We supply clinics and collectors of traditional instruments, and need a brass ear syringe that washes out the ear canal with warm water drawn from an open bowl.
It is a hand piston pump with rings for two fingers and the thumb, so that one hand does all the work.

1. Quantity: 1,200 a year, in batches. It sells at the upper end of the market. Looks and feel come first, but cost still counts.
2. One stroke delivers at least 60 mL of water at up to 40 °C.
3. Finger openings are at least 20 mm across and the thumb opening at least 25 mm. With the plunger fully drawn, the thumb ring's centre is no more than 130 mm behind the finger rings' centres.
4. Emptying it in 5 seconds takes no more than 30 N at the thumb.
5. The nozzle reaches at least 45 mm beyond the body. Its end is blunt and no more than 4 mm across, so that water can run back past it.
6. Closed, it fits a tray space of 260 x 80 x 50 mm.
7. It weighs no more than 420 g empty.
8. It takes a 100 N push on the thumb with the outlet blocked, without leaking or damage. The nozzle takes a 50 N sideways knock at its tip.
9. The plunger stays where it is left, at any angle, and can't be pulled out by accident.
10. It opens by hand for cleaning and oiling. The piston seal can be renewed with simple tools. It is washed by hand, never steam-sterilised.
11. The body has room for a seller's name and mark, 30 mm wide and 35 mm high.

---

**What the hand and the water ask for**

The hardest case is a 100 N push against a blocked outlet, which the two finger rings share at 50 N each. In filling, the water resists the pull with no more than the atmosphere puts on the piston, about 80 N. I take the same pull against the end stop. The nozzle must also bear 50 N sideways at its tip.

**1. Bore and stroke: hand span against tray height**

The ring centres are 31 mm apart with the plunger home, so 130 mm of span leaves 99 mm of stroke.
- A 25 mm bore needs 122 mm of stroke for 60 mL, and a span of 153 mm. It loses.
- A 40 mm bore needs only 48 mm, but with a 1 mm wall and the same cap around it the rim measures 53 mm. The tray allows 50 mm.
- A 32 mm bore has an area of 804 mm². With 85.2 mm of stroke it delivers 68.5 mL.

A 100 N push on this piston gives 100 / 804 = 0.124 MPa.

**2. A thin barrel that carries no thread**

The barrel is 34 x 32 mm drawn 70/30 brass tube, 101 mm long. Pressure hardly loads it: 0.124 x 16 / 1 = 2.0 MPa. The drawn bore is used as it comes, with only a lead-in cut at the rear.

The cap has to unscrew, but an M34 x 1 thread would cut 0.61 mm into the 1 mm wall. A separate M37 x 1 band is therefore soft-soldered over the rear end. Its lip squares it on the tube and narrows from 34 to 32.5 mm, to gather the piston's lips on the way in.

**3. A front end that takes knocks and loses little water**

The front end is turned from brass bar and soldered over the barrel with an 8.2 mm lap. The blocked push puts 100 / (π x 34 x 8.2) = 0.11 MPa on that joint. Inside, a 4 mm deep funnel makes room for the piston's nut and the rod's tip. The flange is 45 mm across, like the cap's rim, so the syringe rests on these and one finger ring, not on its badge.

**4. The jet: force sets the outlet, the tip limits it**

Emptying 68.5 mL in 5 s through a 2 mm outlet means 4.4 m/s, or 9.5 kPa of dynamic pressure. With 1.6 times that for entry and wall losses, the piston needs about 12 N. A 1.5 mm outlet would need about 39 N and fail. A 2.5 mm outlet would leave almost no flat land on the rounded 3.3 mm tip.

The nozzle is 52 mm long, in nickel silver, which is stiff and slow to tarnish. It is drilled 3.5 mm for most of its length and 2 mm at the tip, so neither drill goes deeper than 12 diameters. The 50 N knock is worst in the 6.9 mm thread relief: 50 x 53.6 / 30.1 mm³ = 89 MPa. Drawn nickel silver yields at more than twice that.

An M8 x 0.75 thread holds it. A 1.5 mm NBR washer sits in a 1.25 mm recess, so it is squeezed 17% when the shoulder lands on metal. Hand torque can't crush it.

**5. A piston that seals both ways and can be tightened**

One passage serves for filling and emptying, because the nozzle is dipped in the bowl. No valves are needed.

A rubber ring in a groove would also seal both ways, but it wants a bore held closely in size. Leather cups follow a drawn bore, suit hand oiling, and press harder as pressure rises. A single cup seals in one direction only, so two are clamped base to base with their lips facing apart.

Each lip is formed to 32.7 mm for the 32 mm bore. The brass plates are 28 mm across, which leaves 2 mm a side for 1.5 mm leather, with room to swell. Leather also sets under the clamp, so the front plate is threaded on the rod, can follow by 1.2 mm, and is locked by a thin nut.

**6. Metal stops at both ends**

- Pushed home, the stem's foot meets the cap's neck. The front lip is then 1 mm short of the front end, and the rod's tip 0.9 mm short of the nozzle's spigot.
- Fully drawn, the rear plate's hub meets the inside of the cap. The rear lip is still 0.8 mm inside the barrel.

The cap's neck guides the 6.35 mm rod in a 6.5 mm bore, 15.2 mm long. A 1.5 mm vent in the cap lets the room behind the piston breathe and drain.

**7. Rings that belong to the metal**

The finger rings have 22.5 mm openings and the thumb ring 28 mm, all with crowned outsides and rounded edges. Butted against a round neck, a finger ring would touch on a small patch. Each therefore lies in a milled seat that runs along the cap's neck and down its cone, and is silver-brazed there. The thumb ring is brazed to a stem in the same way. The plunger can turn, so the thumb ring finds its own angle.

**8. The seller's mark**

A 0.8 mm brass plate, 39 x 49 mm in the flat, is rolled to the barrel and soldered on. It can be engraved before it is bent, and the thin barrel is never cut.

**How each family is made at 1,200 a year**

- Barrel: drawn tube, faced and chamfered in a collet, then buffed.
- Cap, front end, band, stem, rod and plates: turned from free-cutting brass. Forging dies would hardly pay at this number. The cap's thread and guide are cut in one chucking, to keep them in line.
- Ring seats: milled after turning. Rings: form-turned from tube, parted, tumbled and buffed.
- Nozzle: cone turned first, against a centre; thread cut last, so no jaw marks it.
- Cups: soaked leather, drawn over a flared former, dried, trimmed, pierced and oiled.
- Badge: laser-engraved and cut, then rolled.
- Washer: cut from 1.5 mm NBR sheet.
- Bought: an ISO 4035 M5 thin nut in stainless steel.

**Order of assembly**

1. Silver-braze the finger rings to the cap and the thumb ring to the stem.
2. Soft-solder the band, front end and badge to the barrel. Clean and buff.
3. Sweat the rod into the stem, down to the floor of its hole. All heat is now finished, before leather or rubber goes in.
4. Pass the rod through the cap. Add the rear plate, two cups, front plate and lock nut.
5. Oil the cups, ease the piston into the barrel and screw on the cap.
6. Stretch the washer over the nozzle's thread and screw the nozzle home.
7. Test suction, delivery and leakage.

**Check against the brief**

1. Quantity and cost: the processes suit 1,200 a year; not costed.
2. Delivery: met, 68.5 mL.
3. Openings and span: met, 22.5 mm, 28 mm and 116 mm.
4. Thumb force: to be tested. About 12 N for the water, plus an estimated 2 to 9 N of leather friction.
5. Nozzle: met, 52 mm long and 3.3 mm at the tip, with a rounded outer edge.
6. Tray: met, 234 x 69 x 45 mm.
7. Mass: met, 379 g summed over the pieces; the barrel alone is 10.5 cm³ x 8.5 = 89 g.
8. Blocked push: to be tested for leaks and at the brazed rings; barrel and front solder are lightly stressed. Nozzle knock: met by calculation, 89 MPa.
9. Plunger stays put: not shown. It weighs about 1 N, and when full with the nozzle down, 159 mm of water adds 0.00156 MPa x 804 = 1.3 N. That 2.3 N is more than the lowest friction estimate of 2 N, so friction must be measured before release and the lips formed wider than 32.7 mm if it falls short. Can't be pulled out: met, because the 10 mm hub can't pass the 6.5 mm guide.
10. Opening by hand: to be tested. The cap has a knurled rim, but the nozzle's hub is smooth, for looks, and may slip in wet fingers. If it does, it needs a knurl too, which isn't in the model yet. Seal renewed with simple tools: met, with a pin spanner and an 8 mm spanner.
11. Mark: met, a field of 36 x 46 mm at its widest and highest.

Weak spots I accept:
- With the plunger fully drawn, 50 N sideways at the thumb ring's centre bends the rod at the neck with 50 x 112.7 / 25.1 = 224 MPa. A hard fall in that state can bend it.
- A 100 N side knock on a finger ring puts an estimated 60 MPa on its braze, still to be tested.
- The stem is soldered to the rod, so the cap comes off the plunger only after the piston is dismantled.
- The leather needs oil and an occasional tightening.

design.py (build123d, millimetres) builds the pieces and their assembly, and ends with product, the parts list, where each made piece names the folder of its shop programs. Its other words: bodies: what moves as one, the first standing still; joins: how the copies of a body hold; joints: a tree, each at 0 in the pose drawn; after: joints that move first; holds_by: the pair that keeps a setting, or hand, or load; lifted: off the floor for this move; stops: copies that meet at the end of a range; order: each copy with the way it comes from, and how far; show: about six seconds of the product at work; comes_out: pulls right out; yearly: how many are made in a year; spec: the ratings, loads, sizes and flows of such a product.

FILE: design.py
"""Three-ring brass ear syringe. Round pieces lie along their own z, which points to the thumb."""
from math import radians, sin, sqrt, tan

from build123d import *


# Barrel and thread band
barrel_d, barrel_l = 34, 101
bore = 32  # as drawn over the mandrel
lead_in, lead_angle = 0.5, 30  # eases the cups in
solder_gap = 0.05
seat_d = barrel_d + 2 * solder_gap
band_d, band_pitch, band_l, band_lead = 37, 1, 7, 0.6  # M37x1
lip_t, lip_bore, lip_mouth = 1.5, 32.5, 34  # the band's lip sits on the barrel's end and gathers the cups
edge = 0.2  # broken edges

# Cap: z = 0 is its seat on the thread band
rim_d, rim_from, rim_to, rim_edge = 45, -0.8, 1.6, 0.3
skirt_d, skirt_l, skirt_round = 40, 8, 1
skirt_cove = 1.8
skirt_line_z, line_w, line_depth = -5, 0.5, 0.25
face_lines = (43, 39.4, 37)  # diameters of the V lines on the face
cone_d, cone_h, cone_cove = 36, 10.6, 35
neck_d, neck_h, neck_ledge, neck_round = 16, 20.2, 0.3, 1
guide_d = 6.5
hollow_d, hollow_floor_d, hollow_h = 32, 14, 5
vent_d, vent_r, vent_z, vent_angle = 1.5, 13, 5.5, 45  # airs and drains the room behind the piston
band_relief_d, band_relief_w = 37.4, 2
knurl_depth, rim_teeth, collar_teeth = 0.15, 280, 92  # straight knurl, 0.5 pitch

# Rings
finger_d, finger_bore, finger_w, finger_crown, finger_edge = 27.5, 22.5, 7.5, 6, 0.4
finger_x, finger_z = 20.7, 16.5  # each lies in a seat that runs along neck and cone
thumb_d, thumb_bore, thumb_w, thumb_crown, thumb_edge = 35, 28, 6.5, 5, 1
thumb_z = 27.5  # from the stem's stop face

# Stem: z = 0 is its stop face
collar_d, collar_from, collar_to, collar_edge = 15, 1.2, 2.6, 0.25
stem_foot_d = 12
stem_bead_d, stem_bead_h, stem_bead_r, stem_blend = 13.4, 4.6, 1.3, 0.4
stem_root_d, stem_end_d, stem_l = 9.6, 6.8, 10.7
stem_hole_l = 7  # takes the rod at its full diameter

# Front end: z = 0 is the barrel's seat
lap = 8.2  # of the soldered joint
bead_lip_d, bead_d, bead_z, bead_r, bead_ledge = 35.2, 39, 5, 3.5, 0.6
flange_from, flange_to, flange_cove, flange_round = -0.2, 2, 3.5, 0.7
front_cone_d, front_cone_h = 42, 6.5
socket_d, socket_h, socket_blend = 14, 14, 2
recess_d, recess_h = 11.5, 1.25  # shuts the washer in; the nozzle's shoulder lands on its rim
funnel_d, funnel_floor_d, funnel_h = 31, 11, 4

# Nozzle: z = 0 is its shoulder
nozzle_l, nozzle_root_d, tip_d, tip_round = 52, 8.5, 3.3, 0.4
hub_d, hub_blend, shoulder_d = 13, 1.5, 12.5
spigot_d, spigot_pitch, spigot_l, spigot_lead = 8, 0.75, 10, 0.5  # M8x0.75
spigot_relief_d, spigot_relief_w = 6.9, 1.6
outlet_d, passage_d, passage_l = 2, 3.5, 41
washer_d, washer_hole, washer_t = 10.5, 7, 1.5  # oil-proof; stays in the relief behind the thread

# Rod and piston
rod_d = 6.35  # 1/4 in bar
stem_hole_d = rod_d + 2 * solder_gap
screw_d, screw_pitch, rod_lead = 5, 0.8, 0.6  # M5
nut_af, nut_h = 8, 2.5  # ISO 4035 M5, locks the front plate
leather, cup_h, cup_heel, cup_flare = 1.5, 7, 1.5, 10
cup_d = bore + 0.7  # over the lip, as formed; the heel clears the bore, so only the lip presses
cup_hole = 4.8  # tight on the rod's plain shank
cup_squeeze = 0.2  # of each base, between the plates
plate_d = bore - 2 * (leather + 0.5)  # leaves the leather room to swell
plate_t, plate_hub_d, plate_blend, plate_edge = 3.5, 10, 1, 0.5
front_plate_h, rear_plate_h, plate_hole = 6.5, 13, 5.1
take_up = 1.2  # counterbore that lets the front plate follow the leather as it sets
pin_hole_d, pin_hole_l, pin_circle = 2.5, 2, 20  # for a pin spanner
end_gap = 1  # ahead of the front cup
drill_angle = 140

badge_w, badge_l, badge_t, badge_z = 39, 49, 0.8, -69
badge_arch, badge_shoulder, badge_corner = 8.5, 10, 2
border, border_line, border_depth = 1, 0.45, 0.3  # an engraved line sets the raised border off

lean = 36

# Places along the axis, from the cap's seat, with the plunger home
front_z = -lip_t - barrel_l
cups_z = front_z + end_gap + cup_h
plate_offset = leather - cup_squeeze
rod_shoulder_z = cups_z + plate_offset + rear_plate_h
rod_l = neck_h + stem_hole_l - rod_shoulder_z
nut_z = cups_z - plate_offset - front_plate_h - nut_h
rod_nose_l = rod_shoulder_z - nut_z + screw_pitch
rod_thread_l = front_plate_h + nut_h + screw_pitch  # ends ahead of the cups
stroke = hollow_h - rod_shoulder_z
nozzle_z = front_z - socket_h
hub_z = -sqrt(hub_d**2 - shoulder_d**2) / 2
badge_r = barrel_d / 2 + solder_gap

UP = (Align.CENTER, Align.CENTER, Align.MIN)
DOWN = (Align.CENTER, Align.CENTER, Align.MAX)


def corners(sketch, *points):
    """The sketch's corners nearest to these points (r, z)."""
    return [sketch.vertices().sort_by_distance(p)[0] for p in points]


def drill_point(d):
    return d / 2 / tan(radians(drill_angle / 2))


def knurl(d, teeth, z0, z1):
    """The grooves of a straight knurl."""
    with BuildPart() as grooves:
        with BuildSketch(Plane.XY.offset(z0)):
            with PolarLocations(d / 2, teeth, start_angle=180 / teeth):
                Rectangle(knurl_depth * sqrt(2), knurl_depth * sqrt(2), rotation=45)
        extrude(amount=z1 - z0)
    return grooves.part


def make_barrel():
    with BuildPart() as barrel:
        with BuildSketch(Plane.XZ) as s:
            mouth = bore / 2 + lead_in * tan(radians(lead_angle))
            Polygon((bore / 2, -barrel_l), (barrel_d / 2, -barrel_l), (barrel_d / 2, 0), (mouth, 0), (bore / 2, -lead_in), align=None)
            chamfer(corners(s, (barrel_d / 2, -barrel_l), (barrel_d / 2, 0)), edge)
        revolve(axis=Axis.Z)
    return barrel.part


def make_thread_band():
    with BuildPart() as band:
        with BuildSketch(Plane.XZ) as s:
            Polygon((seat_d / 2, -band_l), (band_d / 2, -band_l), (band_d / 2, 0), (lip_mouth / 2, 0),
                    (lip_bore / 2, edge - lip_t), (lip_bore / 2, -lip_t), (seat_d / 2, -lip_t), align=None)
            chamfer(corners(s, (band_d / 2, -band_l), (band_d / 2, 0)), band_lead)
            chamfer(corners(s, (seat_d / 2, -band_l)), edge)
        revolve(axis=Axis.Z)
    return band.part


def make_front_end():
    with BuildPart() as front:
        with BuildSketch(Plane.XZ) as s:
            with BuildLine():
                Polyline((rim_d / 2, flange_to), (rim_d / 2, flange_from), (front_cone_d / 2, flange_from),
                         (socket_d / 2, -front_cone_h), (socket_d / 2, -socket_h), (recess_d / 2, -socket_h),
                         (recess_d / 2, recess_h - socket_h), (0, recess_h - socket_h),
                         (0, -funnel_h), (funnel_floor_d / 2, -funnel_h), (funnel_d / 2, 0),
                         (seat_d / 2, 0), (seat_d / 2, lap), (bead_lip_d / 2, lap))
                RadiusArc((bead_lip_d / 2, lap), (bead_d / 2, bead_z), bead_r)
                Line((bead_d / 2, bead_z), (bead_d / 2 + bead_ledge, bead_z))
                RadiusArc((bead_d / 2 + bead_ledge, bead_z), (rim_d / 2, flange_to), -flange_cove)
            make_face()
            fillet(corners(s, (rim_d / 2, flange_to), (rim_d / 2, flange_from)), flange_round)
            fillet(corners(s, (socket_d / 2, -front_cone_h)), socket_blend)
            chamfer(corners(s, (socket_d / 2, -socket_h)), edge)
        revolve(axis=Axis.Z)
        Hole(spigot_d / 2)
    return front.part


def make_nozzle():
    ball_r = hub_d / 2
    root_z = hub_z - sqrt(ball_r**2 - (nozzle_root_d / 2) ** 2)
    with BuildPart() as nozzle:
        with BuildSketch(Plane.XZ) as s:
            with BuildLine():
                Polyline((nozzle_root_d / 2, root_z), (tip_d / 2, -nozzle_l), (outlet_d / 2, -nozzle_l),
                         (outlet_d / 2, spigot_l - passage_l - drill_point(passage_d - outlet_d)),
                         (passage_d / 2, spigot_l - passage_l), (passage_d / 2, spigot_l),
                         (spigot_d / 2, spigot_l), (spigot_d / 2, spigot_relief_w),
                         (spigot_relief_d / 2, spigot_relief_w), (spigot_relief_d / 2, 0), (shoulder_d / 2, 0))
                RadiusArc((shoulder_d / 2, 0), (nozzle_root_d / 2, root_z), ball_r)
            make_face()
            fillet(corners(s, (nozzle_root_d / 2, root_z)), hub_blend)
            fillet(corners(s, (tip_d / 2, -nozzle_l)), tip_round)
            chamfer(corners(s, (spigot_d / 2, spigot_l)), spigot_lead)
        revolve(axis=Axis.Z)
    return nozzle.part


def make_nozzle_washer():
    with BuildPart() as washer:
        Cylinder(washer_d / 2, washer_t, align=UP)
        Hole(washer_hole / 2)
    return washer.part


def turned_cap():
    with BuildPart() as cap:
        with BuildSketch(Plane.XZ) as s:
            with BuildLine():
                Polyline((neck_d / 2 + neck_ledge, cone_h), (neck_d / 2, cone_h), (neck_d / 2, neck_h), (0, neck_h),
                         (0, hollow_h), (hollow_floor_d / 2, hollow_h), (hollow_d / 2, 0),
                         (band_relief_d / 2, 0), (band_relief_d / 2, -band_relief_w), (band_d / 2, -band_relief_w),
                         (band_d / 2, -skirt_l), (skirt_d / 2, -skirt_l), (skirt_d / 2, rim_from),
                         (rim_d / 2, rim_from), (rim_d / 2, rim_to), (cone_d / 2, rim_to))
                RadiusArc((cone_d / 2, rim_to), (neck_d / 2 + neck_ledge, cone_h), cone_cove)
            make_face()
            fillet(corners(s, (neck_d / 2, neck_h)), neck_round)
            fillet(corners(s, (skirt_d / 2, -skirt_l)), skirt_round)
            fillet(corners(s, (skirt_d / 2, rim_from)), skirt_cove)
            chamfer(corners(s, (rim_d / 2, rim_from), (rim_d / 2, rim_to)), rim_edge)
        revolve(axis=Axis.Z)
        Hole(guide_d / 2)
    return cap.part


def make_cap():
    with BuildPart() as cap:
        add(turned_cap())
        with BuildSketch(Plane.XZ):
            with Locations((skirt_d / 2, skirt_line_z)):
                Rectangle(2 * line_depth, line_w)
            with Locations([(d / 2, rim_to) for d in face_lines]):
                RegularPolygon(line_depth, 4)
        revolve(axis=Axis.Z, mode=Mode.SUBTRACT)
        add(knurl(rim_d, rim_teeth, rim_from, rim_to), mode=Mode.SUBTRACT)
        with Locations(Plane.XZ), Locations((-finger_x, finger_z), (finger_x, finger_z)):  # ring seats
            Torus(finger_d / 2 + solder_gap - finger_crown, finger_crown, mode=Mode.SUBTRACT)
        with Locations(Pos(0, -vent_r, vent_z) * Rot(X=vent_angle)):
            Hole(vent_d / 2)
    return cap.part


def ring(d, inside, width, crown, rounding):
    with BuildPart() as band:
        with BuildSketch(Plane.XZ) as s:
            with Locations((d / 2 - crown, 0)):
                Circle(crown)
            with Locations((inside / 2, 0)):
                Rectangle(d, width, align=(Align.MIN, Align.CENTER), mode=Mode.INTERSECT)
            fillet(s.vertices().filter_by(lambda v: abs(v.Y) > width / 4), rounding)
        revolve(axis=Axis.Z)
    return band.part


def make_finger_ring():
    return ring(finger_d, finger_bore, finger_w, finger_crown, finger_edge)


def make_thumb_ring():
    return ring(thumb_d, thumb_bore, thumb_w, thumb_crown, thumb_edge)


def turned_stem():
    with BuildPart() as stem:
        with BuildSketch(Plane.XZ) as s:
            Polygon((stem_hole_d / 2, 0), (stem_foot_d / 2, 0), (collar_d / 2, collar_from), (collar_d / 2, collar_to),
                    (stem_bead_d / 2, collar_to), (stem_bead_d / 2, stem_bead_h), (stem_root_d / 2, stem_bead_h),
                    (stem_end_d / 2, stem_l), (0, stem_l), (0, stem_hole_l), (stem_hole_d / 2, stem_hole_l), align=None)
            fillet(corners(s, (stem_bead_d / 2, stem_bead_h)), stem_bead_r)
            chamfer(corners(s, (collar_d / 2, collar_to)), collar_edge)
            fillet(corners(s, (stem_bead_d / 2, collar_to), (stem_root_d / 2, stem_bead_h)), stem_blend)
        revolve(axis=Axis.Z)
    return stem.part


def make_stem():
    with BuildPart() as stem:
        add(turned_stem())
        add(knurl(collar_d, collar_teeth, 0, collar_to), mode=Mode.SUBTRACT)
        with Locations(Pos(Z=thumb_z) * Rot(X=90)):  # ring seat
            Torus(thumb_d / 2 - thumb_crown, thumb_crown, mode=Mode.SUBTRACT)
    return stem.part


def make_rod():
    with BuildPart() as rod:
        Cylinder(rod_d / 2, rod_l, align=UP)
        Cylinder(screw_d / 2, rod_nose_l, align=DOWN)
        ends = rod.edges().filter_by(GeomType.CIRCLE).sort_by(Axis.Z)
        chamfer([ends[0], ends[-1]], rod_lead)
    return rod.part


def plate(height, hole):
    """A piston plate; z = 0 bears on the leather."""
    with BuildPart() as disc:
        with BuildSketch(Plane.XZ) as s:
            Polygon((0, 0), (plate_d / 2, 0), (plate_d / 2, plate_t), (plate_hub_d / 2, plate_t),
                    (plate_hub_d / 2, height), (0, height), align=None)
            fillet(corners(s, (plate_d / 2, 0)), cup_heel)
            fillet(corners(s, (plate_hub_d / 2, plate_t)), plate_blend)
            chamfer(corners(s, (plate_d / 2, plate_t), (plate_hub_d / 2, height)), plate_edge)
        revolve(axis=Axis.Z)
        Hole(hole / 2)
    return disc.part


def make_rear_plate():
    return plate(rear_plate_h, plate_hole)


def make_front_plate():
    with BuildPart() as nut:
        add(plate(front_plate_h, screw_d))
        Hole(plate_hole / 2, take_up)
        with Locations((0, 0, plate_t)), PolarLocations(pin_circle / 2, 2):
            Hole(pin_hole_d / 2, pin_hole_l)
    return nut.part


def make_lock_nut():
    with BuildPart() as nut:
        with BuildSketch():
            RegularPolygon(nut_af / 2, 6, major_radius=False)
        extrude(amount=nut_h)
        Hole(screw_d / 2)
    return nut.part


def cup_wall(d, z):
    """Radius at height z of a flared wall that measures d at the lip."""
    return d / 2 - (cup_h - z) * tan(radians(cup_flare))


def make_cup():
    inside = cup_d - 2 * leather
    outer_heel, inner_heel = (cup_wall(cup_d, 0), 0), (cup_wall(inside, leather), leather)
    with BuildPart() as cup:
        with BuildSketch(Plane.XZ) as s:
            Polygon((0, 0), outer_heel, (cup_d / 2, cup_h), (inside / 2, cup_h), inner_heel, (0, leather), align=None)
            fillet(corners(s, outer_heel), cup_heel + leather)
            fillet(corners(s, inner_heel), cup_heel)
        revolve(axis=Axis.Z)
        Hole(cup_hole / 2)
    return cup.part


def badge_blank():
    half, spring = badge_w / 2, badge_l - badge_arch
    with BuildSketch() as blank:
        with BuildLine():
            Polyline((-half, spring), (-half, 0), (half, 0), (half, spring))
            ThreePointArc((half, spring), (0, badge_l), (-half, spring))
        make_face()
        fillet(corners(blank, (-half, 0), (half, 0)), badge_corner)
        fillet(corners(blank, (-half, spring), (half, spring)), badge_shoulder)
    return blank.face()


def rolled_badge(inset, r):
    """The blank, less a margin, laid round the +y side of a cylinder."""
    neutral_r = badge_r + badge_t / 2
    flat = offset(badge_blank(), -inset) if inset else badge_blank()
    roll = Cylinder(r, 3 * badge_l).faces().filter_by(GeomType.CYLINDER)[0]
    with BuildPart() as outline:
        with BuildSketch(Plane.XZ):
            with BuildLine():
                for side in flat.edges():
                    Spline([(r * sin(p.X / neutral_r), p.Y) for p in side.positions([k / 8 for k in range(9)])])
            make_face()
        extrude(amount=-barrel_d)
    return (roll & outline.part).face()


def make_badge():
    floor_r = badge_r + badge_t - border_depth
    blank = rolled_badge(0, badge_r)
    line = rolled_badge(border, floor_r) - rolled_badge(border + border_line, floor_r)
    with BuildPart() as badge:
        thicken(blank, badge_t)
        thicken(line, badge_t, mode=Mode.SUBTRACT)
    return badge.part


if __name__ == "__main__":
    pose = Pos(Z=rim_d / 2) * Rot(Y=-lean) * Rot(X=90)
    finger_ring, cup = make_finger_ring(), make_cup()
    assembly = Compound(children=[
        pose * Pos(Z=-lip_t) * make_barrel(),  # Barrel-1
        pose * make_thread_band(),  # Thread band-1
        pose * Pos(Z=front_z) * make_front_end(),  # Front end-1
        pose * Pos(Z=badge_z) * make_badge(),  # Badge-1
        pose * Pos(Z=nozzle_z) * make_nozzle_washer(),  # Nozzle washer-1
        pose * Pos(Z=nozzle_z) * make_nozzle(),  # Nozzle-1
        pose * make_cap(),  # Cap-1
        *[pose * Pos(side * finger_x, 0, finger_z) * Rot(X=90) * finger_ring for side in (-1, 1)],  # Finger ring
        pose * Pos(Z=neck_h) * make_stem(),  # Stem-1
        pose * Pos(Z=neck_h + thumb_z) * Rot(X=90) * make_thumb_ring(),  # Thumb ring-1
        pose * Pos(Z=rod_shoulder_z) * make_rod(),  # Rod-1
        pose * Pos(Z=cups_z + plate_offset) * make_rear_plate(),  # Rear plate-1
        *[pose * Pos(Z=cups_z) * Rot(X=flip) * cup for flip in (0, 180)],  # Cup
        pose * Pos(Z=cups_z - plate_offset) * Rot(X=180) * make_front_plate(),  # Front plate-1
        pose * Pos(Z=nut_z) * make_lock_nut(),  # Lock nut-1
    ])


def made(name, material="brass C360", finish="brass", **more):
    return {name: {"folder": name.lower().replace(" ", "_"), "material": material, "finish": finish, **more}}


def thread(male, d, pitch, z0, z1):
    return {"male": male, "d": d, "pitch": pitch, "from": [0, 0, z0], "to": [0, 0, z1]}


def on_axis(z):
    return [0, -z, rim_d / 2]


def put(copy, way, travel):
    return {"put": [copy], "from": way, "travel": travel}


REAR, FRONT = [0, -1, 0], [0, 1, 0]
RIGHT = Vector(1, 0, 0).rotate(Axis.Y, -lean)
TOP = Vector(0, 0, 1).rotate(Axis.Y, -lean)

product = {
    "name": "Three-ring brass ear syringe",
    "yearly": 1200,
    "pieces": {
        **made("Barrel", "brass C260"),
        **made("Thread band", threads=[thread(True, band_d, band_pitch, band_pitch - band_l, -band_pitch)]),
        **made("Front end", threads=[thread(False, spigot_d, spigot_pitch, recess_h - socket_h, -funnel_h)]),
        **made("Badge", "brass C260"),
        **made("Nozzle washer", "rubber NBR", "black rubber"),
        **made("Nozzle", "nickel silver", "nickel silver", threads=[thread(True, spigot_d, spigot_pitch, spigot_relief_w, spigot_l)]),
        **made("Cap", threads=[thread(False, band_d, band_pitch, -skirt_l, -band_relief_w)]),
        **made("Finger ring"),
        **made("Stem"),
        **made("Thumb ring"),
        **made("Rod", threads=[thread(True, screw_d, screw_pitch, -rod_nose_l, rod_thread_l - rod_nose_l)]),
        **made("Rear plate"),
        **made("Cup", "leather", "dark brown leather"),
        **made("Front plate", threads=[thread(False, screw_d, screw_pitch, take_up, front_plate_h)]),
        "Lock nut": {"bought": "ISO4035 M5", "material": "stainless steel 316", "finish": "stainless steel"},
    },
    "bodies": {
        "barrel": ["Barrel-1"],
        "plunger": ["Rod-1", "Stem-1", "Thumb ring-1", "Rear plate-1", "Cup-1", "Cup-2", "Front plate-1", "Lock nut-1"],
        "cap": ["Cap-1", "Finger ring-1", "Finger ring-2"],
        "nozzle": ["Nozzle-1", "Nozzle washer-1"],
    },
    "joins": [
        # Soft solder, in laps
        ["Thread band-1", "Barrel-1", "solder"],
        ["Front end-1", "Barrel-1", "solder"],
        ["Badge-1", "Barrel-1", "solder"],
        ["Rod-1", "Stem-1", "solder"],  # the rod bears on the floor of the stem's hole
        # Silver braze (Ag 155, 55% silver), by torch
        ["Finger ring-1", "Cap-1", "solder"],
        ["Finger ring-2", "Cap-1", "solder"],
        ["Thumb ring-1", "Stem-1", "solder"],
    ],
    "joints": [
        {"name": "draw", "type": "turn-slide", "on": "barrel", "moves": "plunger", "at": on_axis(cone_h), "axis": REAR,
         "range": [0, stroke], "holds_by": ["Cup-1", "Barrel-1"]},
        # Cap and nozzle unscrew for cleaning, with the syringe in the hand
        {"name": "cap", "type": "screw", "on": "barrel", "moves": "cap", "at": on_axis(0), "axis": REAR, "pitch": band_pitch,
         "range": [0, 360 * skirt_l / band_pitch], "after": {"draw.slide": 2 * skirt_l}, "comes_out": True, "lifted": True,
         "holds_by": ["Cap-1", "Thread band-1"]},
        {"name": "nozzle", "type": "screw", "on": "barrel", "moves": "nozzle", "at": on_axis(nozzle_z), "axis": FRONT, "pitch": spigot_pitch,
         "range": [0, 360 * spigot_l / spigot_pitch], "comes_out": True, "holds_by": ["Nozzle washer-1", "Front end-1"]},
    ],
    "stops": [
        {"joint": "draw.slide", "at": 0, "between": ["Stem-1", "Cap-1"]},
        {"joint": "draw.slide", "at": stroke, "between": ["Rear plate-1", "Cap-1"]},
        {"joint": "cap", "at": 0, "between": ["Cap-1", "Thread band-1"]},
        {"joint": "nozzle", "at": 0, "between": ["Nozzle-1", "Front end-1"]},
    ],
    "order": [
        put("Barrel-1", TOP, 40),
        put("Thread band-1", REAR, 15),
        put("Front end-1", FRONT, 15),
        put("Badge-1", TOP, 20),
        {"group": "cap", "steps": [put("Cap-1", REAR, 30), put("Finger ring-1", -RIGHT, 20), put("Finger ring-2", RIGHT, 20)]},
        {"group": "plunger", "steps": [
            put("Stem-1", REAR, 20),
            put("Thumb ring-1", REAR, 20),
            put("Rod-1", FRONT, 15),
            put("@cap", FRONT, 145),
            put("Rear plate-1", FRONT, 30),
            put("Cup-1", FRONT, 25),
            put("Cup-2", FRONT, 20),
            put("Front plate-1", FRONT, 15),
            put("Lock nut-1", FRONT, 10),
        ]},
        put("@plunger", REAR, 115),
        {"group": "nozzle", "steps": [put("Nozzle-1", FRONT, 20), put("Nozzle washer-1", REAR, 15)]},
        put("@nozzle", FRONT, 20),
    ],
    "spec": {
        "loads": [
            {"in": "Barrel-1", "bar": 1.5},
            {"on": "Thumb ring-1", "newtons": 100, "way": FRONT},
            {"on": "Finger ring-1", "newtons": 50, "way": REAR},
            {"on": "Finger ring-2", "newtons": 50, "way": REAR},
            {"on": "Nozzle-1", "newtons": 50, "way": [1, 0, 0], "at": on_axis(nozzle_z - nozzle_l)},  # a knock
        ],
        "flows": [{"of": "water", "bar": 1.5, "in": on_axis(nozzle_z - nozzle_l + 1),
                   "out": [bore / 4, 1 - front_z, rim_d / 2], "bore": outlet_d}],
    },
    "show": [
        {"move": {"draw.slide": stroke}, "seconds": 2.5},  # fill
        {"move": {"draw.slide": 0}, "seconds": 3.5},  # discharge
    ],
}
